Subject: Joint actuator for our 8 kg arm

Hello,

We build collaborative arms and need a hollow-shaft joint actuator with a torque sensor: one complete module per joint. We want to hand-guide the arm and stop it on light contact. We need 3,000 a year, at a works cost of about €1,000 each.

Each joint needs 40 N m rated, 82 N m peak, 150°/s and ±170° of travel. The worst steady load is 8 kg, 350 mm level from the axis, with the joint in any attitude. It must hold that load when power fails. We want two independent torque readings at the output, undisturbed by side loads. The output angle must be known at switch-on, in steps of 0.01° or finer.

The module may be 125 mm across, 160 mm long over everything fixed to it, and 3.2 kg. An 11 mm harness runs through its middle and must stay free of grease.

The next link takes sixteen M4 screws on a 77 mm circle and a 3 mm dowel. Behind its flange it has a pocket 70 mm across and 12 mm deep. The previous link takes twenty M4 screws on a 105 mm circle, in four groups of five at 15° spacing.

The arm supplies 48 V at up to 8 A, a data bus and two stop channels. It works indoors at 5 to 40 °C and will be assessed to ISO 10218-1. Our technicians must be able to change electronics without opening the greased mechanism.

We have a general machine shop, sheet-metal and plastics departments, an electronics line, and regular suppliers for castings, forgings, extrusions, heat treatment and coatings.

Regards,
Head of Arm Development

---

## What the arm asks of one joint

- **Steady load:** 8 kg × 9.81 × 0.35 m = 27.5 N m, which leaves 12.5 N m of the rated 40 for acceleration. With the axis upright, the same load tilts the joint with 27.5 N m.
- **Power:** 82 N m × 2.62 rad/s = 215 W at the output. The supply gives 48 V × 8 A = 384 W.
- **Room:** the output bearing must fit between the 77 and 105 mm bolt circles.

## Getting 82 N m out of 48 V

| Choice | Taken | Alternative | Why it loses |
|---|---|---|---|
| Drive | 60 × 20 mm motor, 0.9 N m, with reducer | Direct drive | Torque grows with D²L. Filling the whole 125 × 160 envelope gives 34.7 × 0.9 = 31 N m, below 40 |
| Reducer | Strain wave, 101:1 | Two-stage planetary | 3 arcminutes of backlash is 0.05°, five angle steps |
| Gear size | 20, output ring 65 across | Scaled up by 1.25, about 81 across | It covers the 77 mm bolt circle |
| Output bearing | One crossed roller bearing, 8 wide | Two 10 mm ball bearings, 10 apart | Adds 22 mm, so about 166 long |
| Torque reading | Gauged beams at the output | Motor current | The reading includes gear friction |

At an assumed gear efficiency of 0.7, rated load needs 40 / 101 / 0.7 = 0.57 N m from the motor, which gives 0.9 continuously. Peak needs 1.16 N m for short times. Full speed is 25 × 101 = 2,525 rpm.

The flexspline is held and the circular spline drives the output.

## One path for torque, another for tilt

The gauges measure only what passes through the beams. The circular spline therefore drives a disc, the disc drives the sensor's hub, and four beams drive the rim that carries the next link. The rim is bolted to the bearing hub, so tilting loads go round the beams.

At peak each beam takes 82 / (4 × 0.02525 m) = 812 N. A pocket leaves a 1.2 mm web between two 1.5 mm walls. Its shear stress is 812 × 47.6 / (342 × 1.2) = 94 MPa, or about 610 microstrain along a 45° grid. That is a clear signal and a low stress for stainless steel at 34 HRC. Eight gauges form two full bridges, one per channel.

The disc is clamped to the small hub by eight M4 screws on a 33 mm circle. At 4 kN each and plain steel friction of 0.15 they hold 8 × 4,000 × 0.0165 × 0.15 = 79 N m, less than the peak. A diamond-coated shim raises friction to 0.4 and the hold to about 210 N m.

## A bearing between two bolt circles

The 80 × 96 × 8 bearing sits on a steel hub and in a steel ring. Shims make both bearing rings stand 0.03 mm proud, so the screws really clamp them. The steel ring is 112 across: M4 holes on 105 leave 1.25 mm of wall outside.

The wave generator is rigid, so play in any pilot would put the gear off centre. The pilots and seats from circular spline round to shaft are drawn 0.01 tight, except the output bearing's outside, which is drawn size for size; their limits are grade 5 or 6. This costs grinding, fine turning or fine boring on seven pieces.

## Keeping the middle open

A tube of 17 mm bore turns with the output inside the 23 mm bore of the motor shaft. It keeps the harness off the fast shaft and carries the output angle to an encoder at the rear.

The sensor lead lies on the tube's wall as a coil of 7.75 turns at 7.3 mm radius. At +170° or −170° it gains or loses 0.47 turn:

- Wound up, the radius is 7.3 × 7.75 / 8.22 = 6.9 mm, which leaves 12.6 mm free.
- Unwound, its outside reaches 8.4 mm in a bore of 8.5 mm radius.
- Where the lead turns in from the hub, about 12.4 mm is left, off centre. The harness must lie to one side there.

Lip seals close the gear at the output, the motor shaft and the disc's neck. O-rings close the three large spigots, and silicone fills the lead's slot.

## Holding, stopping and wiring

A spring-applied 1 N m brake on the fast shaft holds 1 × 101 = 101 N m at the output. It rubs directly on the steel end shield. Either stop channel cuts the gate drivers' supply and one of two brake switches. Two poles of the bus socket can lift the brake with the drive dead. The load can then fall, so the arm must feed them through a spring-return switch that lets the brake close when released.

The drive board lies at the rear, with its bridge on gap pads against the cast cover. Motor leads pass through a slot in the shield. Inner plugs enter from the board's rim; supply, bus and sensor sockets open through the cover.

The gear, motor, brake, encoders, bearings and seals are bought.

## Pieces and how they are made

The cost aim decides the two large housings. If a die costs €25,000 and is paid off over 9,000 castings, it adds under €3 to each, while milling would cut ribs, lugs and bosses from solid every time.

| Piece | Material | Process | What it asks of the shape |
|---|---|---|---|
| Sensor flange | Stainless 420 | Turned, milled, hardened, ground | Both pilots open to the back, for one chucking |
| Output hub | 42CrMo4 | Turned, ground | Journal, seal track and spigot on one arbor |
| Drive disc, motor shaft | 42CrMo4 | Turned, tracks hardened, ground | Lead-in cones for the seals |
| Bearing ring | 42CrMo4 | Turned, blackened | Drilled from two faces only |
| Clamp ring, cable tube | 7075-T6 | Turned | Cut from tube |
| Adapter plate | 6061-T6 | Turned, milled | All pilots in one chucking |
| Motor housing, rear cover | A380 | Die-cast, seats machined | Draft and blended corners |
| End shield | C45 | Turned, milled, blackened | Flat brake face |
| Lead cover | PA6-GF30 | Injection moulded | Drafted hollow lip |
| Gauge cover | NBR | Die-cut | Flat sheet |
| Three boards | FR4 | Etched, placed, soldered | Ring shapes |

## Closing the gear, and opening the rear

1. Gauge and wire the flange, then add disc, tube and circular spline.
2. Build hub, seal and bearing into the ring, and press the flange on by its rim. This comes before the gear closes, because the flexspline later covers the hub's back and the force would pass through the rollers.
3. Warm the housing, drop in the stator, and fit shaft, washer and shield. Then add plate, flexspline and wave generator.
4. Slide the output unit in on guide pins while turning the shaft, and press the ring home.
5. Fit brake, encoders, drive board and cover.

For service, the outer plugs and cable clips come off first, then four screws release the cover. Board, encoders and brake follow rearward with the gear closed. The arm must be propped before the motor encoder's ring comes off: that ring keeps the brake's hub on the shaft, and nothing but the brake holds the load.

In front, with the next link off, two M2 screws hold the amplifier board, and its sockets sit on the gauge board's pins. Soldered to pins and posts, it could only come out together with the gauge board, which is bonded in.

## Against the brief

| Target | Verdict |
|---|---|
| 40 N m rated, 82 N m peak | 40 N m met by calculation; the gear at 82 N m and motor heating to be tested |
| 150°/s | To be tested at 48 V under load |
| ±170° | Met by the controller's limits, but there is no hard stop: with the drive dead and the brake lifted, the joint can turn further, strain the lead and leave the angle reading a whole turn out. A stop, here or on the links, must be settled before release; life of the coiled lead, and its 0.1 mm of room when unwound, to be tested |
| 8 kg at 350 mm | Torque met, 27.5 N m; bearing life under tilt to be tested |
| Holding without power | Met, 101 N m against 27.5 |
| Hand-guiding, stopping on light contact | Not shown: output seal and bearing rub on the link's side of the beams, so their friction falsifies the reading; the smallest contact felt is to be tested on the arm |
| Two torque readings | Two channels, but independence missed: they share beams, supply, converter, reference and lead; effect of side loads to be tested. Before release, each channel must get its own pair of opposite beams, supply, converter, reference and lead; how far the turning oval of the gear, which cancels over four beams but not over two, disturbs each channel is to be tested, and whether a second lead still leaves 11 mm for the harness has to be worked out |
| Angle steps of 0.01° | Met: 19 bits, 0.0007°, absolute |
| 125 × 160 mm | Met: 112 × 144.4 |
| 3.2 kg | Estimated at 2.9 kg; to be confirmed by weighing the first module |
| 11 mm harness | Met with one sensor lead: 12.4 mm at the tightest place |
| Free of grease | To be tested |
| Link bolt patterns | Met: sixteen M4 on 77 mm with a 3 mm dowel; twenty M4 on 105 mm, in four groups of five at 15° |
| Pocket 70 × 12 mm | Met: 63.5 across, 10 high |
| 48 V, 8 A | 307 W at peak with the gear's loss, of 384 W; motor and drive losses to be tested |
| 5 to 40 °C | To be tested |
| ISO 10218-1 | To be assessed |
| Electronics changed with gear closed | Met for drive board and encoders; missed for the front boards: the amplifier board's lead is soldered, and the gauge board is bonded in. Before release, the lead must plug in too; where its plug can stand has to be worked out together with the second lead, for the calibration plug goes in right over the place where the lead comes up. Each change of the amplifier board costs a new calibration; may the gauge board, which is only wiring, stay bonded? |
| €1,000, 3,000 a year | Not costed; die-cast housings, the shield as brake face and bought drive units serve it. Suppliers' prices and the hours for grinding, gauging and calibration have to be worked out |

The changes due before release are not yet in the model: it still has the shared torque channels, the soldered lead and the 160 N washer, and no hard stop.

Also open before release, but for the last, which is a trade-off I accept:

- The wave washer's 160 N only just exceeds the gear's estimated 147 N thrust in a collision. A spring's scatter can use that up, so a stronger washer must be fitted.
- The brake's air gap is only 0.1 mm, and how far it may wear is to be tested.
- The beams have no overload stop; the torque of a collision, and the stress it causes at their pockets' corners, must be worked out.
- Opening the gear needs presses and fixtures.

design.py (build123d, millimetres) builds the pieces and their assembly, and ends with product, the parts list, where each made piece names the folder of its shop programs. Its other words: bodies: what moves as one, the first standing still; joins: how the copies of a body hold; joints: a tree, each at 0 in the pose drawn; couples: gears, screws, belts and cables; cables: drawn only; order: each copy with the way it comes from, and how far; show: about six seconds of the product at work; stands: false if it is held, hung or bolted down; mounted: what a wall, door or bench holds; part_of: the larger machine; in_place: wound, tied or threaded where it sits; yearly: how many are made in a year; spec: the ratings, loads, sizes and flows of such a product; drives: what moves each axis; tools: tool points with their payload; unit: two parts of one bought reducer or screw; tolerances: datums, sizes and fits that matter, by piece. Part 1 of 3:

FILE: design.py
"""Hollow-shaft robot joint actuator: frameless motor, hat-type strain wave gear, brake, two encoders and a torque sensor.

Every round piece is built on its own z axis with +z toward the output. A name that ends in _AT is a station on the axis,
measured from the output face.
"""
import math

from build123d import *


# Fits and threads
SLIP = 0.04  # play of a rear pilot or a bonded seat, taken off the spigot
SNUG = 0.02  # play of a hub or bearing ring that slides or is bonded: g5 shaft, G6 bore
TIGHT = 0.01  # bearing seats, and every pilot between wave generator and circular spline, so that no play takes the gear off centre: grade 5 if ground, 6 if turned
GROUND_TRUE, TURNED_TRUE = 0.01, 0.015  # how closely two of these on one piece are coaxial
CAM_TIGHT, TUBE_TIGHT = 0.04, 0.04  # wave generator on the shaft, H6/s5; cable tube in the drive disc, H6/s6
DRIVE_IN, DOWEL_PLAY = 0.01, 0.05  # an m6 dowel's oversize; its hole is ground to size in the sensor flange, and reamed over size in hub and disc
SHRINK, SHRINK_BAND = 0.08, 0.02  # the h7 stator in its housing, which is warmed to 150 C for it; the seat may only be smaller than drawn
SHIM_T, NIP = 0.2, 0.03  # a shim, graded in steps of 0.02, makes each ring of the output bearing stand proud by the nip, so that the screws clamp it
JACKET = 0.2  # oversize of a lip seal's rubber jacket
EDGE = 0.3  # edge break
LEAD_IN = 0.5
UPRIGHT = (Align.CENTER, Align.CENTER, Align.MIN)
ROUND, CAST_R = "round", 1  # blended corners of the castings
PITCH = {2: 0.4, 2.5: 0.45, 3: 0.5, 4: 0.7}
CLEAR = {2: 2.2, 2.5: 2.7, 3: 3.4, 4: 4.5}
CSK_D = {3: 6.72, 4: 8.96}  # ISO 10642 heads
RUN_OUT = 1.6  # pitches of core hole below a thread
O_CORD, O_GROOVE_W, O_GROOVE_DEEP = 1, 1.4, 0.75

# Output face
SENSOR_D, SENSOR_T = 87, 14
LINK_PCD = 77
LINK_ANGLES = [5 + 22.5 * k for k in range(16)]
FLANGE_SCREW_ANGLES = [LINK_ANGLES[1] + 11.25 + 90 * k for k in range(4)]
FLANGE_HEAD_D, FLANGE_HEAD_DEEP = 7.5, 2.9
DOWEL_D, DOWEL_L, DOWEL_PROUD, DOWEL_ANGLE = 3, 24, 6, LINK_ANGLES[14] + 11.25
DOWEL_GRIP, DOWEL_RELIEF_D = 6, 3.2  # the hole grips only at its mouth
BORE, BORE_CHAMFER = 17, 0.4
SENSOR_HUB_D, SENSOR_HUB_SUNK = 39, 0.5
BOARD_RECESS_D, BOARD_SEAT = 68.5, 1.5
BEAM_ANGLES = [20 + 90 * k for k in range(4)]
CLIP_PCD = 31
CLIP_ANGLES = [BEAM_ANGLES[k] + a for k in (1, 3) for a in (-15, 15)]  # M3 for the arm's harness clip
CLIP_THREAD = 4

# Sensing beams
WELL_D, BEAM_TOP, WEB_BACK = 62, 3, 10.5
BEAM_W, WINDOW_LEDGE, WINDOW_CORNER = 9, 1, 2.5
POCKET_L, POCKET_W, POCKET_CORNER, POCKET_WEB = 8, 6, 1.75, 1.2
GAUGE_R = (SENSOR_HUB_D + WELL_D) / 4
GAUGE_L, GAUGE_W, GAUGE_T, GAUGE_OFF = 4, 2.2, 0.2, 1.3
WIRE_R, WIRE_OFF, WIRE_HOLE, WIRE_PAD_R, WIRE_PAD_OFF = GAUGE_R - 1.5, 2.2, 1.5, 25, 3.85  # each gauge's wires rise through cover and board to pads on top
DISC_PCD, DISC_SCREW_ANGLES = 33, [BEAM_ANGLES[k] + 36 * n for k in (1, 3) for n in range(1, 5)]
DISC_THREAD = 5.6
FRICTION_D, FRICTION_BORE, FRICTION_T = SENSOR_HUB_D + 2 * WINDOW_LEDGE, 26, 0.2  # diamond shim under the disc: at a friction of 0.4 the screws carry 210 N m
PIN_D, PIN_L, PIN_DEEP, PIN_HOLE_DEEP, PIN_ANGLES = 4, 8, 4.6, 5.2, BEAM_ANGLES[1::2]  # two dowels place shim and disc
LEAD_D, LEAD_ANGLE, LEAD_SLOT_W, LEAD_SLOT_TOP, LEAD_R = 1.2, BEAM_ANGLES[1] - 54, 2.5, 4.5, 22.5  # way of the sensor lead
LEAD_Z, POTTING_TO = -LEAD_SLOT_TOP - 1, 19.5
DISC_PILOT_D, DISC_PILOT_AT, HUB_PILOT_D = 25, -6.5, 70

# Front boards
GAUGE_BOARD_D, GAUGE_BOARD_HOLE, GAUGE_BOARD_T = 68, 50, 1
TAB_W, TAB_R = 10, 20.5
SCALLOP_ANGLES, SCALLOP_R, SCALLOP_DEEP = (60, 180), 8, 1.2
JIG_R, JIG_ANGLES, JIG_D = 31.5, (40, 92, 130, 166, 220, 310), 1.2  # pin holes for the bonding jig
SENSOR_BOARD_D, SENSOR_BOARD_HOLE, SENSOR_BOARD_T, SENSOR_BOARD_TOP = 63.5, 41, 1.6, 5
SENSOR_BOARD_AT = SENSOR_BOARD_TOP - SENSOR_BOARD_T
BOARD_FLAT, BOARD_FLAT_ANGLE = 19, 243
CHANNELS = (0, 180)  # two like measuring channels, half a turn apart
POST_R, POST_ANGLE, POST_D, POST_HOLE = 28.5, BEAM_ANGLES[1], 4.5, 3.3
POST_H = SENSOR_BOARD_AT + BOARD_SEAT - GAUGE_BOARD_T
HEADER_R, HEADER_ANGLE, HEADER_PITCH, HEADER_HOLE, HEADER_PROUD, PIN_SOCKET_H = 26.3, BEAM_ANGLES[0], 2.54, 1, 3, 3.5
TEST_PADS, TEST_HOLE = [(19.5, 11), (23, 12.2), (26.3, 13.4), (24.8, 16.8)], 1
CHANNEL_SOCKET, CHANNEL_SOCKET_SIZE = (10, 23.7, -45), (9, 4.4, 5, 4, 1.25)  # x, y, way of the mouth; length, width, height, poles, pitch
FOIL_RESISTORS = [*[(26.5, 7 - 11 * k, 0) for k in range(5)], *[(r, a, 90) for a in (95, 127) for r in (23.5, 28.5)], (27.3, 78, -33)]  # radius, angle, turn from the radius

# Output bearing and its rings
RING_D, RING_AT, RING_W = 112, -SENSOR_T, 19.5
MOUNT_PCD = 105
MOUNT_ANGLES = [15 * k for k in range(24) if k % 6]
TIE_PCD, TIE_ANGLES, TIE_THREAD, TIE_HEAD_D, TIE_GRIP = 103.5, [90 * k for k in range(4)], 6, 6, 5
MAIN_SEAL_D, MAIN_SEAL_W, MAIN_SEAL_SEAT = 98, 5, 5.4
RING_RIB_D = 92
CROSS_BORE, CROSS_D, CROSS_W, CROSS_AT = 80, 96, 8, -22
OUTPUT_HUB_BORE, HUB_PILOT_H, LINK_THREAD = 66.5, 3.2, 6
GUIDE_D, GUIDE_AT = 65.3, -16  # this land of the hub's bore guides circular spline and disc until the flange meets its pilot
HUB_CONE_D, HUB_CONE_ANGLE = 83.5, 30  # lead-in for the output seal
INNER_SHIM, OUTER_SHIM = (80.8, 84), (92, 95.2)
CLAMP_AT, CLAMP_D, CLAMP_BORE, CLAMP_T = CROSS_AT - CROSS_W, 85, 63, 2.5
CLAMP_PCD, CLAMP_ANGLES, CLAMP_THREAD = 73.5, [45 * k for k in range(8)], 6.4

# Strain wave gear, hat type, size 20
FLEX_TEETH = 200
RATIO = (FLEX_TEETH + 2) / 2  # flexspline held, circular spline driven
DISC_AT, DISC_WEB, DISC_RELIEF, DISC_RIM = -WEB_BACK - FRICTION_T, 3.3, 0.3, 6
NECK_D, NECK_AT, NECK_TIP_D, NECK_CONE_ANGLE = 22, -21.5, 20, 20  # the disc's hardened neck, on which the tube seal runs, and its lead-in
SPLINE_AT, TEETH_AT, TEETH_W = DISC_AT - DISC_RELIEF - DISC_RIM, -15, 8
SPLINE_D, SPLINE_BORE, SPLINE_W, SPLINE_PILOT, SPLINE_SPIGOT = 65, 51, 6, 54, 2.8
SPLINE_PCD, SPLINE_ANGLES = 59, [22.5 * k for k in range(16)]
FLEX_BORE, FLEX_WALL = 49.4, 0.3
BRIM_D, BRIM_BORE, BRIM_T = 90, 76, 3
BRIM_PCD, BRIM_ANGLES = 84, [22.5 * (k + 0.5) for k in range(16) if k not in (6, 9)]  # none at the two bosses for the lead cover
CAM_D, CAM_W, CAM_L, CAM_BORE, CAM_WEB_D, CAM_WEB_T = 36, 7.5, 13, 27, 24, 1
TUBE_SEAL_D, TUBE_SEAL_W, TUBE_SEAL_AT = 28, 4, -21
PULLER_PCD, PULLER_ANGLES, PULLER_THREAD = 32.6, (0, 180), 6  # M2.5 to draw the wave generator off

# Adapter plate
PLATE_AT, PLATE_T, PLATE_EDGE = RING_AT - RING_W, 9, 1
PLATE_SPIGOT = CLAMP_AT - PLATE_AT
PAD_FROM, PAD_TO, PAD_H, PAD_BORE, PAD_CORNER = 71, 100, 7.5, 96, 1.5
DIAPHRAGM_ROOM = 0.8

# Motor housing; it and all behind it stand turned by REAR_TURN
REAR_TURN = -11
DRAFT = 1
HOUSING_AT, HOUSING_L = PLATE_AT - PLATE_T, 47.5
EAR_PCD, EAR_ANGLES, EAR_W, EAR_BLEND, EAR_THREAD = 86, [45 + 90 * k for k in range(4)], 7.5, 5, 7
LUG_W, LUG_TIP_R, LUG_DRAFT = 5.2, 46.3, 0.6
FOOT_D, FOOT_T, NOSE_D, NOSE_H, NOSE_GROOVE_Z, WALL_T = 95, 3, 68, 5, 3.5, 3.5
BARREL_D, BARREL_MOUTH = 65.6, 61
BOSS_D, BOSS_H, BOSS_BACK_D, BOSS_LIP_D = 46, 11.8, 49, 38
SIDE_X, SIDE_Y, SIDE_W, SIDE_L, SIDE_SCREW_AT, SIDE_THREAD = 38, 23.5, 5.4, 8.4, -85, 6
NOTCH_W, NOTCH_L = 16, 10  # for threading the motor leads
LEAD_COVER_L, LEAD_COVER_W, LEAD_COVER_T, LEAD_LIP_H, LEAD_LIP_T = 54, 12, 3, 7, 1.6

# Motor, shaft and bearings
STATOR_D, STATOR_BORE, STACK_L, STACK_AT, WINDING_D, WINDING_H, SLOTS = 60, 43, 20, -53, 56, 4.5, 18
AIR_GAP, ROTOR_BORE, POLES, SLOT_MOUTH = 0.4, 33, 20, 1.6
JOURNAL_D, BALL_D, BALL_W, FRONT_BEARING_AT, REAR_BEARING_AT = 30, 42, 7, -37, -86.5  # 6806
SHAFT_SEAL_D, SHAFT_SEAL_W = 40, 5
TRACK_D, TRACK_AT = JOURNAL_D - 0.2, -31.3  # the front bearing passes over the seal's track without touching it
SHAFT_AT, SHAFT_BORE, SHAFT_END_D, SHAFT_COLLAR_D = TUBE_SEAL_AT - CAM_WEB_T, 23, 28, 35
KEY_W, KEY_L, KEYWAY_DEEP, KEY_AT = 2, 8, 1.2, -101.5
SET_D, SET_L, SET_FLAT_DEEP, SET_FLAT_W = 2.5, 4, 0.2, 4  # M2.5 in both encoder rings, set with 0.2 N m
TUBE_D, TUBE_AT, TUBE_COLLAR_D, TUBE_COLLAR_L, TUBE_TAIL_D, TUBE_END_AT = 19, -9, 21.5, 3, 20, -130.5

# End shield
SHIELD_AT, SHIELD_D, SHIELD_T = HOUSING_AT - HOUSING_L, 77, 6
SHIELD_SPIGOT, SHIELD_BOSS_D, SHIELD_BOSS_H, SHIELD_LIP_D, WAVE_H = 1.5, 47, 4, 35, 2
SHIELD_PCD, SHIELD_THREAD = 66, 4  # M2 screws keep the shield on against the wave washer while the cover is off
COVER_PILOT_D, COVER_PILOT_H = 72, 1
WAY_R, WAY_L, WAY_W = 29, 17, 7  # slot for the motor leads
INDEX_D, INDEX_L, INDEX_PROUD, INDEX_R, INDEX_ANGLE = 2, 16, 10.5, 39, EAR_ANGLES[3]  # this pin stops a cover that is turned wrongly before it meets a socket

# Brake and encoders
BRAKE_AT = SHIELD_AT - SHIELD_T - COVER_PILOT_H
BRAKE_D, BRAKE_BORE, BRAKE_L, LINING_T, ARMATURE_T, BRAKE_GAP = 60, 36, 13, 2.5, 2.5, 0.1
BRAKE_HUB_D, BRAKE_HUB_AT, BRAKE_HUB_L, BRAKE_HEAD_DEEP = 34, -96.5, 9.5, 2.7
COIL_BORE, COIL_D, COIL_L = 40, 47, 6
BRAKE_PCD, BRAKE_ANGLES, STANDOFF_ANGLES = 53, (90, 210, 330), (30, 150, 270)
SLEEVE_D, SLEEVE_SPIGOT_D, SLEEVE_SPIGOT, SLEEVE_SEAT_DEEP = 5, 3.5, 1, 1.3  # the sleeves' spigots centre and clock brake and readers on the shield
BRAKE_BACK_AT = BRAKE_AT - BRAKE_L
READER_ANGLES, READER_SPREAD, READER_R, READER_T, READER_CHIP, READER_SPACER = (90, 330), 25, 30, 1.6, 1, 6
READER_AT = BRAKE_BACK_AT - READER_SPACER  # each reader's spacers are graded in steps of 0.1 to give it the gap
CODE_D, CODE_T, CODE_GAP, CODE_HUB_D, CODE_HUB_L = 44, 1.5, 0.5, 28, 4
MOTOR_CODE_HUB_D, MOTOR_SET_AT, MOTOR_SET_ANGLES = 35, -111.6, (0, 90)
SHAFT_END_AT = READER_AT + READER_CHIP + CODE_GAP
OUTPUT_CODE_AT = READER_AT - READER_T - READER_CHIP - CODE_GAP
OUTPUT_SET_AT = OUTPUT_CODE_AT - CODE_T - CODE_HUB_L / 2

# Drive board
STANDOFF_L = 13
DRIVE_BOARD_AT, DRIVE_BOARD_D, DRIVE_BOARD_HOLE, DRIVE_BOARD_T = BRAKE_BACK_AT - STANDOFF_L, 67, 33, 1.6
SOCKETS = {  # radius, angle, side (1: toward the motor, mouth at the rim; -1: upright, through the cover), length, width, height, poles, pitch, pin hole
    "motor": (26.5, 180, 1, 10, 7, 4.6, 3, 3, 1.3),
    "thermistor": (27, 201, 1, 5.6, 4.2, 3.4, 2, 1.25, 0),
    "brake": (27, 218, 1, 5.6, 4.2, 3.4, 2, 1.25, 0),
    "motor encoder": (27, READER_ANGLES[0], 1, 9, 4, 2, 6, 1, 0),
    "output encoder": (27, READER_ANGLES[1], 1, 9, 4, 2, 6, 1, 0),
    "supply": (27, 243, -1, 10.2, 5.2, 7.4, 2, 5, 1.8),
    "bus": (27.5, 302, -1, 13.1, 4.2, 6, 8, 1.25, 0),
    "sensor": (27.5, 0, -1, 8.1, 4.2, 6, 4, 1.25, 0),
}
SOCKET_WALL, PLUG_PROUD = 0.6, 3
LEG_ANGLES = {"U": 90, "V": 60, "W": 120}  # the bridge's legs, each under a gap pad
GAP_PAD_R, GAP_PAD_W = 27.5, 10

# Rear cover
COVER_AT, COVER_L, COVER_D, COVER_WALL = SHIELD_AT - SHIELD_T, 35, 74.5, 2
COVER_RIM_D, COVER_RIM_T, COVER_EAR_T = 78, 2.5, 4.5
RIB_ANGLES, RIB_W, RIB_R = [60 * k for k in range(6)], 2.2, 38.6
EARTH_ANGLE, EARTH_R, EARTH_BOSS_D, EARTH_THREAD = 90, 37.2, 5.4, 7
TAIL_D, TAIL_W, TAIL_AT, TAIL_BOSS_D, TAIL_LIP_D = 27, 4, -125.5, 31.5, 25  # 6704 for the cable tube
WINDOW_PLAY = 0.8  # round the sockets
SINK_FROM, SINK_TO, SINK_BORE, SINK_H = 45, 135, 44, 1.8  # pedestal that takes the bridge's heat
SPIRAL_R, SPIRAL_AT, SPIRAL_QUARTERS = 7.3, -42, 31  # the sensor lead lies as a coil on the tube's wall, and the arm's harness runs inside it
LEAD_CLIP_X, LEAD_CLIP_REACH, LEAD_CLIP_W, LEAD_CLIP_T, LEAD_CLIP_BOSS = 18, 4.2, 6, 1, 2
LEAD_CLIP_HOLES = [(s * LEAD_CLIP_X, s * (SPIRAL_R - LEAD_CLIP_REACH)) for s in (1, -1)]  # M3 for the lead's clip, and for the arm's harness clip


def polar(radius, angle):
    return radius * math.cos(math.radians(angle)), radius * math.sin(math.radians(angle))


def bolt_circle(pcd, angles):
    return [polar(pcd / 2, a) for a in angles]


def lean(length, angle=DRAFT):
    """How far a drafted wall leans over a length."""
    return length * math.tan(math.radians(angle))


def cone_length(d, small_d, angle):
    return (d - small_d) / 2 / math.tan(math.radians(angle))


def core(size):
    return size - PITCH[size]


def on_front(z, points):
    return [Location((x, y, z)) for x, y in points]


def on_back(z, points):
    return [Location((x, y, z), (180, 0, 0)) for x, y in points]


def around(radius, angles):
    """Places on a circle, each with its x along the radius."""
    return [Rot(Z=a) * Pos(radius, 0) for a in angles]


def broken(corners):
    """The points (r, z) of a section whose corners (r, z, chamfer) are chamfered; a corner (r, z, ROUND) is left to section()."""
    points = []
    for before, (r, z, *cut), after in zip(corners[-1:] + corners, corners, corners[1:] + corners):
        if cut in ([], [ROUND]):
            points.append((r, z))
            continue
        for other in (before, after):
            share = cut[0] / math.dist((r, z), other[:2])
            points.append((r + (other[0] - r) * share, z + (other[1] - z) * share))
    return points


def section(corners):
    """Half section of a round piece."""
    with BuildSketch(Plane.XZ) as sketch:
        with BuildLine():
            Polyline(*broken(corners), close=True)
        make_face()
        if cast := [v for v in sketch.vertices() if any(c[2:] == (ROUND,) and math.dist(c[:2], (v.X, v.Y)) < 0.01 for c in corners)]:
            fillet(cast, CAST_R)
    return sketch.sketch


def band(bore, d, front, back):
    return [(bore / 2, front), (d / 2, front), (d / 2, back), (bore / 2, back)]


def o_groove(d, z):
    """Groove for a 1 mm cord in a spigot, from its front flank at z."""
    return band(d - 2 * O_GROOVE_DEEP, d + 1, z, z - O_GROOVE_W)


def plain_hole(d, depth, mouth=0.2):
    """A hole with a chamfered mouth, at each current place."""
    Cylinder(d / 2, depth, align=(Align.CENTER, Align.CENTER, Align.MAX), mode=Mode.SUBTRACT)
    if mouth:
        Cone(d / 2, d / 2 + mouth, mouth, align=(Align.CENTER, Align.CENTER, Align.MAX), mode=Mode.SUBTRACT)


def tapped_hole(size, depth):
    """A blind thread with the core hole that the tap needs below it."""
    plain_hole(size, depth, 0.1)
    plain_hole(core(size), depth + RUN_OUT * PITCH[size], 0)


def countersunk_hole(size, depth):
    plain_hole(CLEAR[size], depth, (CSK_D[size] - CLEAR[size]) / 2)


# ---------------------------------------------------------------- output side

SENSOR_SECTION = [  # as turned; the well for the boards is milled
    (BORE / 2, -SENSOR_HUB_SUNK, BORE_CHAMFER), (BOARD_RECESS_D / 2, -SENSOR_HUB_SUNK), (BOARD_RECESS_D / 2, 0, EDGE), (SENSOR_D / 2, 0, 0.6),
    (SENSOR_D / 2, -SENSOR_T, EDGE), (HUB_PILOT_D / 2, -SENSOR_T, LEAD_IN), (HUB_PILOT_D / 2, -WEB_BACK),
    (DISC_PILOT_D / 2, -WEB_BACK, EDGE), (DISC_PILOT_D / 2, DISC_PILOT_AT), (BORE / 2, DISC_PILOT_AT, LEAD_IN)]


def sensor_windows():
    """The four openings that leave the beams standing."""
    with BuildSketch() as windows:
        Circle(WELL_D / 2 - WINDOW_LEDGE)
        Circle(SENSOR_HUB_D / 2 + WINDOW_LEDGE, mode=Mode.SUBTRACT)
        for angle in BEAM_ANGLES[:2]:
            Rectangle(WELL_D, BEAM_W, rotation=angle, mode=Mode.SUBTRACT)
        fillet(windows.vertices(), WINDOW_CORNER)
    return windows.sketch


def gauge_pockets():
    with BuildSketch() as pockets:
        with Locations(around(GAUGE_R, BEAM_ANGLES)):
            RectangleRounded(POCKET_L, POCKET_W, POCKET_CORNER)
    return pockets.sketch


def make_sensor_flange():
    """Torque sensor: the gear drives the hub, four beams drive the rim, the rim carries the next link."""
    with BuildPart() as flange:
        revolve(section(SENSOR_SECTION), Axis.Z)
        revolve(section(band(SENSOR_HUB_D, BOARD_RECESS_D, 0, -BOARD_SEAT)), Axis.Z, mode=Mode.SUBTRACT)
        revolve(section(band(SENSOR_HUB_D, WELL_D, 0, -BEAM_TOP)), Axis.Z, mode=Mode.SUBTRACT)
        extrude(sensor_windows(), -SENSOR_T, mode=Mode.SUBTRACT)
        extrude(gauge_pockets(), POCKET_WEB - WEB_BACK, mode=Mode.SUBTRACT)
        with BuildSketch(Plane.XY.offset(-LEAD_SLOT_TOP)):
            with Locations(around((BORE / 2 + LEAD_R) / 2, [LEAD_ANGLE])):
                Rectangle(LEAD_R - BORE / 2 + 1, LEAD_SLOT_W)
        extrude(amount=-SENSOR_T, mode=Mode.SUBTRACT)
        with Locations(on_front(0, bolt_circle(LINK_PCD, LINK_ANGLES))):
            plain_hole(CLEAR[4], SENSOR_T)
        with Locations(on_front(0, bolt_circle(LINK_PCD, FLANGE_SCREW_ANGLES))):
            plain_hole(FLANGE_HEAD_D, FLANGE_HEAD_DEEP)
            plain_hole(CLEAR[4], SENSOR_T, 0)
        with Locations(on_front(0, bolt_circle(LINK_PCD, [DOWEL_ANGLE]))):
            plain_hole(DOWEL_D, SENSOR_T)
        with Locations(on_back(-SENSOR_T, bolt_circle(LINK_PCD, [DOWEL_ANGLE]))):
            plain_hole(DOWEL_RELIEF_D, SENSOR_T - DOWEL_GRIP, 0)
        with Locations(on_front(-SENSOR_HUB_SUNK, bolt_circle(CLIP_PCD, CLIP_ANGLES))):
            tapped_hole(3, CLIP_THREAD)
        with Locations(on_back(-WEB_BACK, bolt_circle(DISC_PCD, DISC_SCREW_ANGLES))):
            tapped_hole(4, DISC_THREAD)
        with Locations(on_back(-WEB_BACK, bolt_circle(DISC_PCD, PIN_ANGLES))):
            plain_hole(PIN_D, PIN_HOLE_DEEP)
    return flange.part


HUB_SHOULDER, HUB_BACK = CROSS_AT + SHIM_T - RING_AT, CLAMP_AT - RING_AT + NIP
HUB_GROOVE_Z = HUB_PILOT_H - 1
DOWEL_DEEP = DOWEL_L - DOWEL_PROUD - SENSOR_T + 1.5
HUB_SPIGOT_D, HUB_JOURNAL_D, HUB_CONE_Z = HUB_PILOT_D + TIGHT, CROSS_BORE + TIGHT, HUB_SHOULDER + cone_length(SENSOR_D, HUB_CONE_D, HUB_CONE_ANGLE)
OUTPUT_HUB_SECTION = [
    (GUIDE_D / 2, HUB_PILOT_H, LEAD_IN), (HUB_SPIGOT_D / 2, HUB_PILOT_H, EDGE), (HUB_SPIGOT_D / 2, 0), (SENSOR_D / 2, 0, EDGE), (SENSOR_D / 2, HUB_CONE_Z),
    (HUB_CONE_D / 2, HUB_SHOULDER), (HUB_JOURNAL_D / 2, HUB_SHOULDER), (HUB_JOURNAL_D / 2, HUB_BACK, LEAD_IN), (OUTPUT_HUB_BORE / 2, HUB_BACK, EDGE),
    (OUTPUT_HUB_BORE / 2, GUIDE_AT - RING_AT - 1), (GUIDE_D / 2, GUIDE_AT - RING_AT)]


def make_output_hub():
    """Runs in the crossed roller bearing and the big seal, and takes the next link's sixteen screws."""
    with BuildPart() as hub:
        revolve(section(OUTPUT_HUB_SECTION), Axis.Z)
        revolve(section(o_groove(HUB_PILOT_D, HUB_GROOVE_Z)), Axis.Z, mode=Mode.SUBTRACT)
        with Locations(on_front(0, bolt_circle(LINK_PCD, LINK_ANGLES + FLANGE_SCREW_ANGLES))):
            tapped_hole(4, LINK_THREAD)
        with Locations(on_front(0, bolt_circle(LINK_PCD, [DOWEL_ANGLE]))):
            plain_hole(DOWEL_D + DOWEL_PLAY, DOWEL_DEEP)
        with Locations(on_back(HUB_BACK, bolt_circle(CLAMP_PCD, CLAMP_ANGLES))):
            tapped_hole(3, CLAMP_THREAD)
    return hub.part


CLAMP_SECTION = [
    (CLAMP_BORE / 2, 1, EDGE), ((OUTPUT_HUB_BORE - 2 * SLIP) / 2, 1, EDGE), ((OUTPUT_HUB_BORE - 2 * SLIP) / 2, 0), (CLAMP_D / 2, 0, EDGE),
    (CLAMP_D / 2, -CLAMP_T), (CLAMP_BORE / 2, -CLAMP_T, EDGE)]


def make_clamp_ring():
    """Holds the crossed roller bearing's inner ring on the hub."""
    with BuildPart() as ring:
        revolve(section(CLAMP_SECTION), Axis.Z)
        with Locations(on_back(-CLAMP_T, bolt_circle(CLAMP_PCD, CLAMP_ANGLES))):
            countersunk_hole(3, CLAMP_T)
    return ring.part


DISC_SPIGOT, DISC_SPIGOT_D = DISC_PILOT_AT - DISC_AT - 0.2, DISC_PILOT_D + TIGHT  # stops short, so that the screws clamp the disc's face
DISC_BACK, NECK_Z = SPLINE_AT - DISC_AT, NECK_AT - DISC_AT
NECK_TIP_Z = NECK_Z - cone_length(NECK_D, NECK_TIP_D, NECK_CONE_ANGLE)
DISC_SECTION = [
    (BORE / 2, DISC_SPIGOT, LEAD_IN), (DISC_SPIGOT_D / 2, DISC_SPIGOT, EDGE), (DISC_SPIGOT_D / 2, 0), (FRICTION_D / 2, 0), (FRICTION_D / 2 + DISC_RELIEF, -DISC_RELIEF),
    (SPLINE_D / 2, -DISC_RELIEF, EDGE), (SPLINE_D / 2, DISC_BACK, EDGE), (SPLINE_PILOT / 2, DISC_BACK, EDGE), (SPLINE_PILOT / 2, -DISC_WEB), (NECK_D / 2, -DISC_WEB),
    (NECK_D / 2, NECK_Z), (NECK_TIP_D / 2, NECK_TIP_Z), (TUBE_D / 2, NECK_TIP_Z, 0.2), (TUBE_D / 2, TUBE_AT - DISC_AT), (BORE / 2, TUBE_AT - DISC_AT, EDGE)]


def make_drive_disc():
    """Takes the circular spline's torque inward to the sensor's hub, clear of the beams; its neck shuts the grease off from the bore and holds the cable tube."""
    with BuildPart() as disc:
        revolve(section(DISC_SECTION), Axis.Z)
        with Locations(on_back(-DISC_WEB, bolt_circle(DISC_PCD, DISC_SCREW_ANGLES))):
            countersunk_hole(4, DISC_WEB)
        with Locations(on_back(-DISC_WEB, bolt_circle(DISC_PCD, PIN_ANGLES))):
            plain_hole(PIN_D + DOWEL_PLAY, DISC_WEB)
        with Locations(on_back(DISC_BACK, bolt_circle(SPLINE_PCD, SPLINE_ANGLES))):
            plain_hole(3, DISC_RIM, 0.1)
    return disc.part


def set_flat(d, z, angles):
    """Flats for set screws on a diameter d."""
    with Locations([Pos(Z=z) * place for place in around(d / 2 - SET_FLAT_DEEP, angles)]):
        Box(1, d, SET_FLAT_W, align=(Align.MIN, Align.CENTER, Align.CENTER), mode=Mode.SUBTRACT)


TUBE_L, TUBE_SHOULDER_Z = TUBE_AT - TUBE_END_AT, OUTPUT_CODE_AT - TUBE_AT
TUBE_SECTION = [
    (BORE / 2, 0, EDGE), ((TUBE_D + TUBE_TIGHT) / 2, 0, EDGE), ((TUBE_D + TUBE_TIGHT) / 2, TUBE_SHOULDER_Z + 2 * TUBE_COLLAR_L), (TUBE_COLLAR_D / 2, TUBE_SHOULDER_Z + TUBE_COLLAR_L),
    (TUBE_COLLAR_D / 2, TUBE_SHOULDER_Z), ((TUBE_TAIL_D - SNUG) / 2, TUBE_SHOULDER_Z), ((TUBE_TAIL_D - SNUG) / 2, -TUBE_L, LEAD_IN), (BORE / 2, -TUBE_L, LEAD_IN)]


def make_cable_tube():
    """Keeps the arm's wires off the motor shaft and brings the output angle to the rear encoder, whose ring has a shoulder and a flat."""
    with BuildPart() as tube:
        revolve(section(TUBE_SECTION), Axis.Z)
        set_flat(TUBE_TAIL_D, OUTPUT_SET_AT - TUBE_AT, [0])
    return tube.part


WIRE_HOLES = [tuple((place * Pos(Y=y)).position)[:2] for place in around(WIRE_R, BEAM_ANGLES) for y in (-WIRE_OFF, WIRE_OFF)]
GAUGE_COVER_HOLES = [(centre, WIRE_HOLE) for centre in WIRE_HOLES] + [(polar(LEAD_R, LEAD_ANGLE), LEAD_SLOT_W)]  # place, diameter
GAUGE_COVER_D, GAUGE_COVER_BORE, GAUGE_COVER_T = WELL_D - 0.2, SENSOR_HUB_D + 0.2, BEAM_TOP - BOARD_SEAT


def make_gauge_cover():
    """Rubber ring over beams and windows: it keeps grease in and damp out."""
    with BuildPart() as cover:
        with BuildSketch():
            Circle(GAUGE_COVER_D / 2)
            Circle(GAUGE_COVER_BORE / 2, mode=Mode.SUBTRACT)
            for centre, d in GAUGE_COVER_HOLES:
                with Locations(centre):
                    Circle(d / 2, mode=Mode.SUBTRACT)
        extrude(amount=GAUGE_COVER_T)
    return cover.part


def header_pins(turn):
    return [polar(HEADER_R + (k - 1.5) * HEADER_PITCH, HEADER_ANGLE + turn) for k in range(4)]


def test_pads(turn):
    return [polar(math.hypot(x, y), math.degrees(math.atan2(y, x)) + turn) for x, y in TEST_PADS]


def gauge_board_outline():
    with BuildSketch() as outline:
        Circle(GAUGE_BOARD_HOLE / 2)
        with Locations(around(TAB_R, BEAM_ANGLES)):  # a tab over each beam takes its gauges' wires
            Rectangle(GAUGE_BOARD_HOLE / 2 - TAB_R + 1, TAB_W, align=(Align.MIN, Align.CENTER), mode=Mode.SUBTRACT)
        fillet(outline.vertices(), 1)
    with BuildSketch() as board:
        Circle(GAUGE_BOARD_D / 2)
        add(outline.sketch, mode=Mode.SUBTRACT)
        with Locations(around(GAUGE_BOARD_D / 2 + SCALLOP_R - SCALLOP_DEEP, SCALLOP_ANGLES)):
            Circle(SCALLOP_R, mode=Mode.SUBTRACT)
    return board.sketch


def post_holes(thickness, d=POST_HOLE):
    with Locations(on_front(thickness, [polar(POST_R, POST_ANGLE + turn) for turn in CHANNELS])):
        plain_hole(d, thickness, 0)


def make_gauge_board():
    """Wires the eight gauges into two full bridges; all its joints are on top, and its underside is flat for bonding."""
    with BuildPart() as board:
        extrude(gauge_board_outline(), GAUGE_BOARD_T)
        post_holes(GAUGE_BOARD_T)
        with Locations(on_front(GAUGE_BOARD_T, WIRE_HOLES)):
            plain_hole(WIRE_HOLE, GAUGE_BOARD_T, 0)
        with Locations(on_front(GAUGE_BOARD_T, bolt_circle(2 * JIG_R, JIG_ANGLES))):
            plain_hole(JIG_D, GAUGE_BOARD_T, 0)
    return board.part


def sensor_board_outline():
    with BuildSketch() as opening:
        Circle(SENSOR_BOARD_HOLE / 2)
        with Locations(around(BOARD_FLAT, [BOARD_FLAT_ANGLE])):
            Rectangle(BOARD_FLAT, SENSOR_BOARD_HOLE, align=(Align.MIN, Align.CENTER), mode=Mode.SUBTRACT)
        fillet(opening.vertices(), 3)
    with BuildSketch() as board:
        Circle(SENSOR_BOARD_D / 2)
        add(opening.sketch, mode=Mode.SUBTRACT)
    return board.sketch


def make_sensor_board():
    """Two bridge amplifiers, each with ten foil resistors and a calibration socket."""
    with BuildPart() as board:
        extrude(sensor_board_outline(), SENSOR_BOARD_T)
        post_holes(SENSOR_BOARD_T, CLEAR[2])
        with Locations(on_front(SENSOR_BOARD_T, [p for turn in CHANNELS for p in header_pins(turn)])):
            plain_hole(HEADER_HOLE, SENSOR_BOARD_T, 0)
        with Locations(on_front(SENSOR_BOARD_T, [p for turn in CHANNELS for p in test_pads(turn)])):
            plain_hole(TEST_HOLE, SENSOR_BOARD_T, 0)
    return board.part


# ---------------------------------------------------------------- fixed side

RING_BACK, RING_SHOULDER = NIP - RING_W, CROSS_AT + SHIM_T - RING_AT
BEARING_RING_SECTION = [
    (MAIN_SEAL_D / 2, 0, 0.4), (RING_D / 2, 0, LEAD_IN), (RING_D / 2, RING_BACK, EDGE), (CROSS_D / 2, RING_BACK, LEAD_IN), (CROSS_D / 2, RING_SHOULDER),
    (RING_RIB_D / 2, RING_SHOULDER, 0.2), (RING_RIB_D / 2, -MAIN_SEAL_SEAT, 0.2), (MAIN_SEAL_D / 2, -MAIN_SEAL_SEAT)]


def make_bearing_ring():
    """The black bolt ring: seat of the output bearing and seal, and the face that the arm's link is bolted to."""
    with BuildPart() as ring:
        revolve(section(BEARING_RING_SECTION), Axis.Z)
        with Locations(on_front(0, bolt_circle(MOUNT_PCD, MOUNT_ANGLES))):
            plain_hole(CLEAR[4], RING_W, EDGE)
        with Locations(on_back(RING_BACK, bolt_circle(TIE_PCD, TIE_ANGLES))):
            tapped_hole(3, TIE_THREAD)
    return ring.part


PLATE_GROOVE_Z = PLATE_SPIGOT - 1
PLATE_BRIM_ANGLES = [a + REAR_TURN for a in BRIM_ANGLES]
PLATE_SECTION = [  # as turned; all of the back but the pad is milled down
    (BRIM_D / 2, PLATE_SPIGOT, EDGE), ((CROSS_D + TIGHT) / 2, PLATE_SPIGOT, EDGE), ((CROSS_D + TIGHT) / 2, 0), (RING_D / 2, 0, PLATE_EDGE),
    (RING_D / 2, -PLATE_T - PAD_H), (NOSE_D / 2, -PLATE_T - PAD_H), (NOSE_D / 2, -BRIM_T - DIAPHRAGM_ROOM, EDGE),
    (BRIM_BORE / 2, -BRIM_T - DIAPHRAGM_ROOM), (BRIM_BORE / 2, -BRIM_T), (BRIM_D / 2, -BRIM_T)]


def plate_pad():
    """The raised pad that carries the serial code, drawn a little past the plate's rim."""
    with BuildSketch() as pad:
        Polygon((0, 0), polar(RING_D, PAD_FROM), polar(RING_D, PAD_TO), align=None)
        Circle(RING_D / 2 + PAD_CORNER + 1, mode=Mode.INTERSECT)
        Circle(PAD_BORE / 2, mode=Mode.SUBTRACT)
        fillet(pad.vertices(), PAD_CORNER)
    return pad.sketch


def make_adapter_plate():
    """Clamps the output bearing's outer ring, seats the flexspline's brim and centres the motor housing."""
    with BuildPart() as plate:
        revolve(section(PLATE_SECTION), Axis.Z)
        revolve(section(o_groove(CROSS_D, PLATE_GROOVE_Z)), Axis.Z, mode=Mode.SUBTRACT)
        with BuildSketch(Plane.XY.offset(-PLATE_T)):
            Circle(RING_D)
            add(plate_pad(), mode=Mode.SUBTRACT)
        extrude(amount=-PAD_H, mode=Mode.SUBTRACT)
        with Locations(on_front(0, bolt_circle(MOUNT_PCD, MOUNT_ANGLES))):
            plain_hole(CLEAR[4], PLATE_T + PAD_H, 0)
        with Locations(on_back(-PLATE_T - PAD_H, bolt_circle(TIE_PCD, TIE_ANGLES))):
            plain_hole(TIE_HEAD_D, PLATE_T + PAD_H - TIE_GRIP, 0)
            plain_hole(CLEAR[3], PLATE_T + PAD_H, 0)
        with Locations(on_front(-BRIM_T, bolt_circle(BRIM_PCD, PLATE_BRIM_ANGLES))):
            plain_hole(CLEAR[3], PLATE_T, 0)
        with Locations(on_back(-PLATE_T, [(0, 0)])):
            plain_hole(NOSE_D, LEAD_IN, LEAD_IN)
    return plate.part


BOSS_SEAL_Z, BOSS_BEARING_Z = BOSS_H - SHAFT_SEAL_W - EDGE, FRONT_BEARING_AT - HOUSING_AT
BOSS_BACK_Z, WALL_Z = BOSS_BEARING_Z - BALL_W - LEAD_IN, NOSE_H - WALL_T
STACK_Z, STEP_Z = STACK_AT - HOUSING_AT, STACK_AT - HOUSING_AT - STACK_L - 1
WINDING_ROOM_D, STATOR_SEAT_D, FRONT_SEAT_D = STATOR_D - 1.6, STATOR_D - SHRINK, BALL_D - TIGHT
SIDE_PLACES = [Location((-SIDE_X, y, SIDE_SCREW_AT - HOUSING_AT), (0, -90, 0)) for y in (-SIDE_Y, SIDE_Y)]
SIDE_STOCK = 0.3
HOUSING_SECTION = [
    (SHAFT_SEAL_D / 2, BOSS_H, LEAD_IN), (BOSS_D / 2, BOSS_H), (BOSS_D / 2 + lean(BOSS_H - NOSE_H, 3), NOSE_H, ROUND), ((NOSE_D + TIGHT) / 2, NOSE_H, LEAD_IN),
    ((NOSE_D + TIGHT) / 2, 0), (FOOT_D / 2, 0), (FOOT_D / 2 - lean(FOOT_T, 3), -FOOT_T), (BARREL_D / 2 + lean(HOUSING_L - FOOT_T, LUG_DRAFT), -FOOT_T, ROUND),
    (BARREL_D / 2, -HOUSING_L), (BARREL_MOUTH / 2, -HOUSING_L, LEAD_IN), (BARREL_MOUTH / 2, STEP_Z - 1), (STATOR_SEAT_D / 2, STEP_Z), (STATOR_SEAT_D / 2, STACK_Z),
    (WINDING_ROOM_D / 2, STACK_Z), (WINDING_ROOM_D / 2 - lean(WALL_Z - STACK_Z, 1.5), WALL_Z, ROUND), (BOSS_BACK_D / 2 + lean(WALL_Z - BOSS_BACK_Z, 3), WALL_Z, ROUND),
    (BOSS_BACK_D / 2, BOSS_BACK_Z), (FRONT_SEAT_D / 2, BOSS_BACK_Z, LEAD_IN), (FRONT_SEAT_D / 2, BOSS_BEARING_Z), (BOSS_LIP_D / 2, BOSS_BEARING_Z),
    (BOSS_LIP_D / 2, BOSS_SEAL_Z), (SHAFT_SEAL_D / 2, BOSS_SEAL_Z)]


def housing_lugs(z):
    """Section at z through the four lugs, two of them with a boss for the lead cover; they grow toward the foot by the draft."""
    grow, root = lean(z + HOUSING_L, LUG_DRAFT), BARREL_D / 2 - 1.5
    with BuildSketch(Plane.XY.offset(z)) as lugs:
        with Locations(around(root, EAR_ANGLES)):
            Rectangle(LUG_TIP_R + grow - root, LUG_W + 2 * grow, align=(Align.MIN, Align.CENTER))
        with Locations((-SIDE_X - SIDE_STOCK - grow, -SIDE_Y), (-SIDE_X - SIDE_STOCK - grow, SIDE_Y)):
            Rectangle(SIDE_L + SIDE_STOCK + 2 * grow, SIDE_W + 2 * grow, align=(Align.MIN, Align.CENTER))
        fillet(lugs.vertices().filter_by(lambda v: math.hypot(v.X, v.Y) > LUG_TIP_R), 1.2 + grow)
        fillet(lugs.vertices().filter_by(lambda v: v.X < 0 and BARREL_D / 2 < math.hypot(v.X, v.Y) < LUG_TIP_R - 2), 0.6)
    return lugs.sketch.faces()


def housing_casting(corners, back):
    """The barrel on the given half section, with lugs that end at z = back and the notch for the motor leads."""
    with BuildPart() as casting:
        revolve(section(corners), Axis.Z)
        for lug in housing_lugs(1 - FOOT_T):
            extrude(lug, 1 - FOOT_T - back, dir=(0, 0, -1), taper=LUG_DRAFT)
        with BuildSketch(Plane.XY.offset(NOTCH_L - HOUSING_L)):
            with Locations((-BARREL_D / 2, 0)):
                Rectangle(NOTCH_W, NOTCH_W)
        extrude(amount=-NOTCH_L - 2, taper=-2 * DRAFT, mode=Mode.SUBTRACT)
    return casting.part


def make_motor_housing():
    """Die casting with the seats of stator, front bearing and shaft seal."""
    with BuildPart() as housing:
        add(housing_casting(HOUSING_SECTION, -HOUSING_L))
        revolve(section(o_groove(NOSE_D, NOSE_GROOVE_Z)), Axis.Z, mode=Mode.SUBTRACT)
        with Locations((-SIDE_X, 0, -HOUSING_L)):  # flats for the lead cover
            Box(2, 2 * SIDE_Y + 2 * SIDE_W, LEAD_COVER_W + 1, align=(Align.MAX, Align.CENTER, Align.MIN), mode=Mode.SUBTRACT)
        with Locations(SIDE_PLACES):
            tapped_hole(3, SIDE_THREAD)
        with Locations(on_back(-HOUSING_L, bolt_circle(EAR_PCD, EAR_ANGLES))):
            tapped_hole(3, EAR_THREAD)
        with Locations(on_back(-HOUSING_L, bolt_circle(SHIELD_PCD, EAR_ANGLES))):
            tapped_hole(2, SHIELD_THREAD)
        with Locations(on_front(0, bolt_circle(BRIM_PCD, BRIM_ANGLES))):
            plain_hole(CLEAR[3], FOOT_T, 0)
    return housing.part


def make_lead_cover():
    """Black bar that closes the notch through which the motor leads are threaded; x runs along the bar, the lip points to +z."""
    middle = LEAD_COVER_W / 2 - (SIDE_SCREW_AT - SHIELD_AT)
    with BuildPart() as cover:
        with BuildSketch():
            with Locations((0, middle)):
                RectangleRounded(LEAD_COVER_L, LEAD_COVER_W - 0.4, 1)
        extrude(amount=-LEAD_COVER_T, taper=DRAFT)
        with BuildSketch():  # lip
            RectangleRounded(NOTCH_W - 0.5, NOTCH_L - 0.5, 2)
        extrude(amount=LEAD_LIP_H, taper=DRAFT)
        with BuildSketch(Plane.XY.offset(LEAD_LIP_H)):
            RectangleRounded(NOTCH_W - 0.5 - 2 * LEAD_LIP_T, NOTCH_L - 0.5 - 2 * LEAD_LIP_T, 1)
        extrude(amount=-LEAD_LIP_H, taper=DRAFT, mode=Mode.SUBTRACT)
        fillet(cover.edges().filter_by(lambda e: abs(e.center().Z) < 0.01 and abs(e.center().X) < NOTCH_W / 2 - 1 and abs(e.center().Y) < NOTCH_L / 2 - 1), 0.6)
        with Locations((-SIDE_Y, 0), (SIDE_Y, 0)):
            plain_hole(CLEAR[3], LEAD_COVER_T, 0)
    return cover.part


def eared(d):
    """A round flange with four screw ears."""
    with BuildSketch() as flange:
        Circle(d / 2)
        for angle in EAR_ANGLES[:2]:
            SlotCenterToCenter(EAR_PCD, EAR_W, rotation=angle)
        fillet(flange.vertices().filter_by(lambda v: abs(math.hypot(v.X, v.Y) - d / 2) < 0.01 and min(abs(v.X), abs(v.Y)) > 1), EAR_BLEND - 0.5)
    return flange.sketch


SHIELD_SEAT_Z, REAR_SEAT_D = REAR_BEARING_AT - BALL_W - WAVE_H - SHIELD_AT, BALL_D + SNUG
SHIELD_BLANK_D = EAR_PCD + EAR_W + 0.5
SHIELD_SECTION = [  # as turned; the ears are milled
    (REAR_SEAT_D / 2, SHIELD_BOSS_H, LEAD_IN), (SHIELD_BOSS_D / 2, SHIELD_BOSS_H, EDGE), (SHIELD_BOSS_D / 2, SHIELD_SPIGOT), ((BARREL_MOUTH - SLIP) / 2, SHIELD_SPIGOT, EDGE),
    ((BARREL_MOUTH - SLIP) / 2, 0), (SHIELD_BLANK_D / 2, 0), (SHIELD_BLANK_D / 2, -SHIELD_T), ((COVER_PILOT_D - SLIP) / 2, -SHIELD_T),
    ((COVER_PILOT_D - SLIP) / 2, -SHIELD_T - COVER_PILOT_H, EDGE), (SHIELD_LIP_D / 2, -SHIELD_T - COVER_PILOT_H, EDGE), (SHIELD_LIP_D / 2, SHIELD_SEAT_Z), (REAR_SEAT_D / 2, SHIELD_SEAT_Z)]


def lead_way():
    with BuildSketch() as way:
        with Locations((-WAY_R, 0)):
            SlotOverall(WAY_L, WAY_W, rotation=90)
    return way.sketch


def make_end_shield():
    """Black steel plate: it carries the rear bearing, and its back is the brake's friction face."""
    with BuildPart() as shield:
        revolve(section(SHIELD_SECTION), Axis.Z)
        extrude(eared(SHIELD_D), 2 * SHIELD_T, both=True, mode=Mode.INTERSECT)
        extrude(lead_way(), 2 * SHIELD_T, both=True, mode=Mode.SUBTRACT)
        with Locations(on_front(0, bolt_circle(EAR_PCD, EAR_ANGLES))):
            plain_hole(CLEAR[3], SHIELD_T, 0)
        with Locations(on_front(0, bolt_circle(SHIELD_PCD, EAR_ANGLES))):
            plain_hole(CLEAR[2], SHIELD_T + COVER_PILOT_H, 0)
        with Locations(on_back(-SHIELD_T - COVER_PILOT_H, bolt_circle(BRAKE_PCD, BRAKE_ANGLES))):
            plain_hole(2.5, SHIELD_T + COVER_PILOT_H + SHIELD_SPIGOT, 0)
            plain_hole(SLEEVE_SPIGOT_D + DOWEL_PLAY, SLEEVE_SEAT_DEEP, 0.1)
        with Locations(on_front(0, [polar(INDEX_R, INDEX_ANGLE)])):
            plain_hole(INDEX_D, SHIELD_T, 0)
    return shield.part

COVER_FLOOR_Z, TAIL_Z, TAIL_SEAT_D = COVER_WALL - COVER_L, TAIL_AT - COVER_AT, TAIL_D + SNUG
COVER_PILOT_Z, COVER_ROOM_D = -COVER_PILOT_H - LEAD_IN, COVER_PILOT_D - 1
COVER_SECTION = [
    (COVER_PILOT_D / 2, 0, EDGE), (COVER_D / 2 + lean(COVER_L), 0), (COVER_D / 2, -COVER_L, ROUND), (TAIL_LIP_D / 2, -COVER_L), (TAIL_LIP_D / 2, TAIL_Z - TAIL_W),
    (TAIL_SEAT_D / 2, TAIL_Z - TAIL_W), (TAIL_SEAT_D / 2, TAIL_Z, LEAD_IN), (TAIL_BOSS_D / 2, TAIL_Z), (TAIL_BOSS_D / 2 + lean(TAIL_Z - COVER_FLOOR_Z, 3), COVER_FLOOR_Z, ROUND),
    (COVER_ROOM_D / 2 - lean(COVER_L, 1.2), COVER_FLOOR_Z, ROUND), (COVER_ROOM_D / 2, COVER_PILOT_Z), (COVER_PILOT_D / 2, COVER_PILOT_Z)]


def cover_casting(corners, front):
    """The cup on the given half section, with its eared rim from z = front, ribs, bosses, pedestal and socket windows."""
    wall = COVER_D / 2 - 0.8
    with BuildPart() as casting:
        with BuildSketch(Plane.XY.offset(front)):
            add(eared(COVER_RIM_D))
        extrude(amount=-COVER_RIM_T - front)
        with BuildSketch(Plane.XY.offset(-COVER_RIM_T)):
            for angle in EAR_ANGLES[:2]:
                SlotCenterToCenter(EAR_PCD, EAR_W - 0.2, rotation=angle)
        extrude(amount=COVER_RIM_T - COVER_EAR_T, taper=3 * DRAFT)
        with BuildSketch(Plane.XY.offset(-COVER_L + 1)):
            with Locations(around(RIB_R, RIB_ANGLES)):
                Rectangle(RIB_R - wall + 1, RIB_W, align=(Align.MAX, Align.CENTER))
        extrude(amount=COVER_L - 1 + front, taper=-DRAFT)
        with BuildSketch(Plane.XY.offset(-COVER_L)):
            with Locations(polar(EARTH_R, EARTH_ANGLE)):
                Circle(EARTH_BOSS_D / 2)
        extrude(amount=COVER_L + front, taper=-DRAFT)
        Cylinder(wall, 3 * COVER_L, mode=Mode.SUBTRACT)
        revolve(section(corners), Axis.Z)
        with BuildSketch(Plane.XY.offset(COVER_FLOOR_Z - 1)):  # the earth boss is thickened inside round its thread
            with Locations(polar(EARTH_R - 0.6, EARTH_ANGLE)):
                Circle(EARTH_BOSS_D / 2 - 0.1)
        extrude(amount=EARTH_THREAD + 1, taper=2 * DRAFT)
        with BuildSketch(Plane.XY.offset(COVER_FLOOR_Z - 1)) as pedestal:
            Polygon((0, 0), polar(COVER_D, SINK_FROM), polar(COVER_D, SINK_TO), align=None)
            Circle(wall, mode=Mode.INTERSECT)
            Circle(SINK_BORE / 2, mode=Mode.SUBTRACT)
            fillet(pedestal.vertices(), CAST_R)
        extrude(amount=SINK_H + 1, taper=3 * DRAFT)
        top = casting.edges().filter_by_position(Axis.Z, COVER_FLOOR_Z + SINK_H - 0.01, COVER_FLOOR_Z + SINK_H + 0.01)
        fillet(top.filter_by(lambda e: math.hypot(*tuple(e @ 0.5)[:2]) > DRIVE_BOARD_D / 2), CAST_R / 2)
        with BuildSketch(Plane.XY.offset(COVER_FLOOR_Z - 1)):
            with Locations(LEAD_CLIP_HOLES):
                Circle(3.4)
        extrude(amount=LEAD_CLIP_BOSS + 1, taper=3 * DRAFT)
        with BuildSketch(Plane.XY.offset(-COVER_L)):
            for radius, angle, side, length, width, *_ in SOCKETS.values():
                if side < 0:
                    with Locations(around(radius, [angle])):
                        RectangleRounded(width + 2 * WINDOW_PLAY, length + 2 * WINDOW_PLAY, 1)
        extrude(amount=COVER_WALL, taper=3 * DRAFT, mode=Mode.SUBTRACT)
    return casting.part


def make_rear_cover():
    """Ribbed die casting over brake, encoders and drive board; it cools the bridge and steadies the cable tube."""
    with BuildPart() as cover:
        add(cover_casting(COVER_SECTION, 0))
        with Locations(on_front(0, bolt_circle(EAR_PCD, EAR_ANGLES))):
            plain_hole(CLEAR[3], COVER_EAR_T, 0)
        with Locations(on_front(0, [polar(INDEX_R, INDEX_ANGLE)])):
            plain_hole(CLEAR[INDEX_D], COVER_EAR_T, 0)
        with Locations(on_back(-COVER_L, LEAD_CLIP_HOLES)):
            plain_hole(3, COVER_WALL + LEAD_CLIP_BOSS, 0.1)
        with Locations(on_back(-COVER_L, [polar(EARTH_R, EARTH_ANGLE)])):
            tapped_hole(3, EARTH_THREAD)
    return cover.part


def socket_pins(name):
    """Where the pins of one of the drive board's sockets stand."""
    radius, angle, *_, poles, pitch, _ = SOCKETS[name]
    return [tuple((Rot(Z=angle) * Pos(radius, (k - (poles - 1) / 2) * pitch)).position)[:2] for k in range(poles)]


def make_drive_board():
    """Three-phase bridge, two brake switches, stop inputs, controller and bus; its top faces the motor."""
    with BuildPart() as board:
        revolve(section(band(DRIVE_BOARD_HOLE, DRIVE_BOARD_D, DRIVE_BOARD_T, 0)), Axis.Z)
        with Locations(on_front(DRIVE_BOARD_T, bolt_circle(BRAKE_PCD, STANDOFF_ANGLES))):
            plain_hole(CLEAR[2.5], DRIVE_BOARD_T, 0)
        for name in ("motor", "supply"):
            with Locations(on_front(DRIVE_BOARD_T, socket_pins(name))):
                plain_hole(SOCKETS[name][-1], DRIVE_BOARD_T, 0)
    return board.part


# ---------------------------------------------------------------- rotor

SHAFT_L = SHAFT_AT - SHAFT_END_AT
SHAFT_NOSE_D, SHAFT_JOURNAL_D, ROTOR_SEAT_D, SHAFT_TAIL_D = CAM_BORE + CAM_TIGHT, JOURNAL_D + TIGHT, ROTOR_BORE - SLIP, SHAFT_END_D - SNUG
SHAFT_SECTION = [(d / 2, station - SHAFT_AT, *cut) for d, station, *cut in [  # the cone behind the nose leads the shaft seal on
    (SHAFT_BORE, SHAFT_AT, EDGE), (SHAFT_NOSE_D, SHAFT_AT, EDGE), (SHAFT_NOSE_D, TEETH_AT - CAM_L), (TRACK_D, TRACK_AT), (TRACK_D, FRONT_BEARING_AT + LEAD_IN),
    (SHAFT_JOURNAL_D, FRONT_BEARING_AT), (SHAFT_JOURNAL_D, FRONT_BEARING_AT - BALL_W), (SHAFT_COLLAR_D, FRONT_BEARING_AT - BALL_W, EDGE), (SHAFT_COLLAR_D, STACK_AT, EDGE),
    (ROTOR_SEAT_D, STACK_AT), (ROTOR_SEAT_D, REAR_BEARING_AT, EDGE), (SHAFT_JOURNAL_D, REAR_BEARING_AT), (SHAFT_JOURNAL_D, BRAKE_HUB_AT, EDGE),
    (SHAFT_TAIL_D, BRAKE_HUB_AT), (SHAFT_TAIL_D, SHAFT_END_AT, EDGE), (SHAFT_BORE, SHAFT_END_AT, EDGE)]]


def make_motor_shaft():
    """Hollow shaft for wave generator, magnet ring, brake disc and encoder ring."""
    with BuildPart() as shaft:
        revolve(section(SHAFT_SECTION), Axis.Z)
        with BuildSketch(Plane.YZ.offset(SHAFT_END_D / 2 - KEYWAY_DEEP)):  # DIN 6885 keyway
            with Locations((0, KEY_AT - SHAFT_AT)):
                SlotOverall(KEY_L, KEY_W, rotation=90)
        extrude(amount=KEY_W, mode=Mode.SUBTRACT)
        set_flat(SHAFT_END_D, MOTOR_SET_AT - SHAFT_AT, MOTOR_SET_ANGLES)
    return shaft.part


# ---------------------------------------------------------------- bought units

def turned(corners):
    with BuildPart() as part:
        revolve(section(corners), Axis.Z)
    return part.part


def make_cross_outer_ring():
    pitch, vee, middle = (CROSS_BORE + CROSS_D) / 4 + 0.25, 2.1, -CROSS_W / 2
    return turned([(pitch, 0), (CROSS_D / 2, 0, LEAD_IN), (CROSS_D / 2, -CROSS_W, LEAD_IN), (pitch, -CROSS_W), (pitch, middle - vee), (pitch + vee, middle), (pitch, middle + vee)])


def make_cross_inner_ring():
    """The row of crossed rollers is drawn as one ridge on this ring"""
    pitch, vee, middle = (CROSS_BORE + CROSS_D) / 4, 2.1, -CROSS_W / 2
    return turned([(CROSS_BORE / 2, 0, LEAD_IN), (pitch - 0.25, 0), (pitch - 0.25, middle + vee), (pitch + 0.15, middle + vee), (pitch + 0.15 + vee, middle),
                   (pitch + 0.15, middle - vee), (pitch - 0.25, middle - vee), (pitch - 0.25, -CROSS_W), (CROSS_BORE / 2, -CROSS_W, LEAD_IN)])


def raceway(land, width):
    """The groove in which the balls run, from front to back."""
    return [(land, -0.35 * width), (land - 0.08 * width, -0.5 * width), (land, -0.65 * width)]


def ball_inner_ring(bore, d, width):
    land = bore / 2 + 0.32 * (d - bore) / 2
    return turned([(bore / 2, 0, LEAD_IN), (land, 0), *raceway(land, width), (land, -width), (bore / 2, -width, LEAD_IN)])


def ball_outer_ring(bore, d, width):
    """With its shields, which stand back from the faces, and its row of balls, drawn as one ridge"""
    inner, land = bore / 2 + 0.32 * (d - bore) / 2 + 0.05, d / 2 - 0.32 * (d - bore) / 2
    return turned([(inner, -EDGE), (land, -EDGE), (land, 0), (d / 2, 0, LEAD_IN), (d / 2, -width, LEAD_IN), (land, -width), (land, EDGE - width), (inner, EDGE - width),
                   *raceway(inner, width)[::-1]])
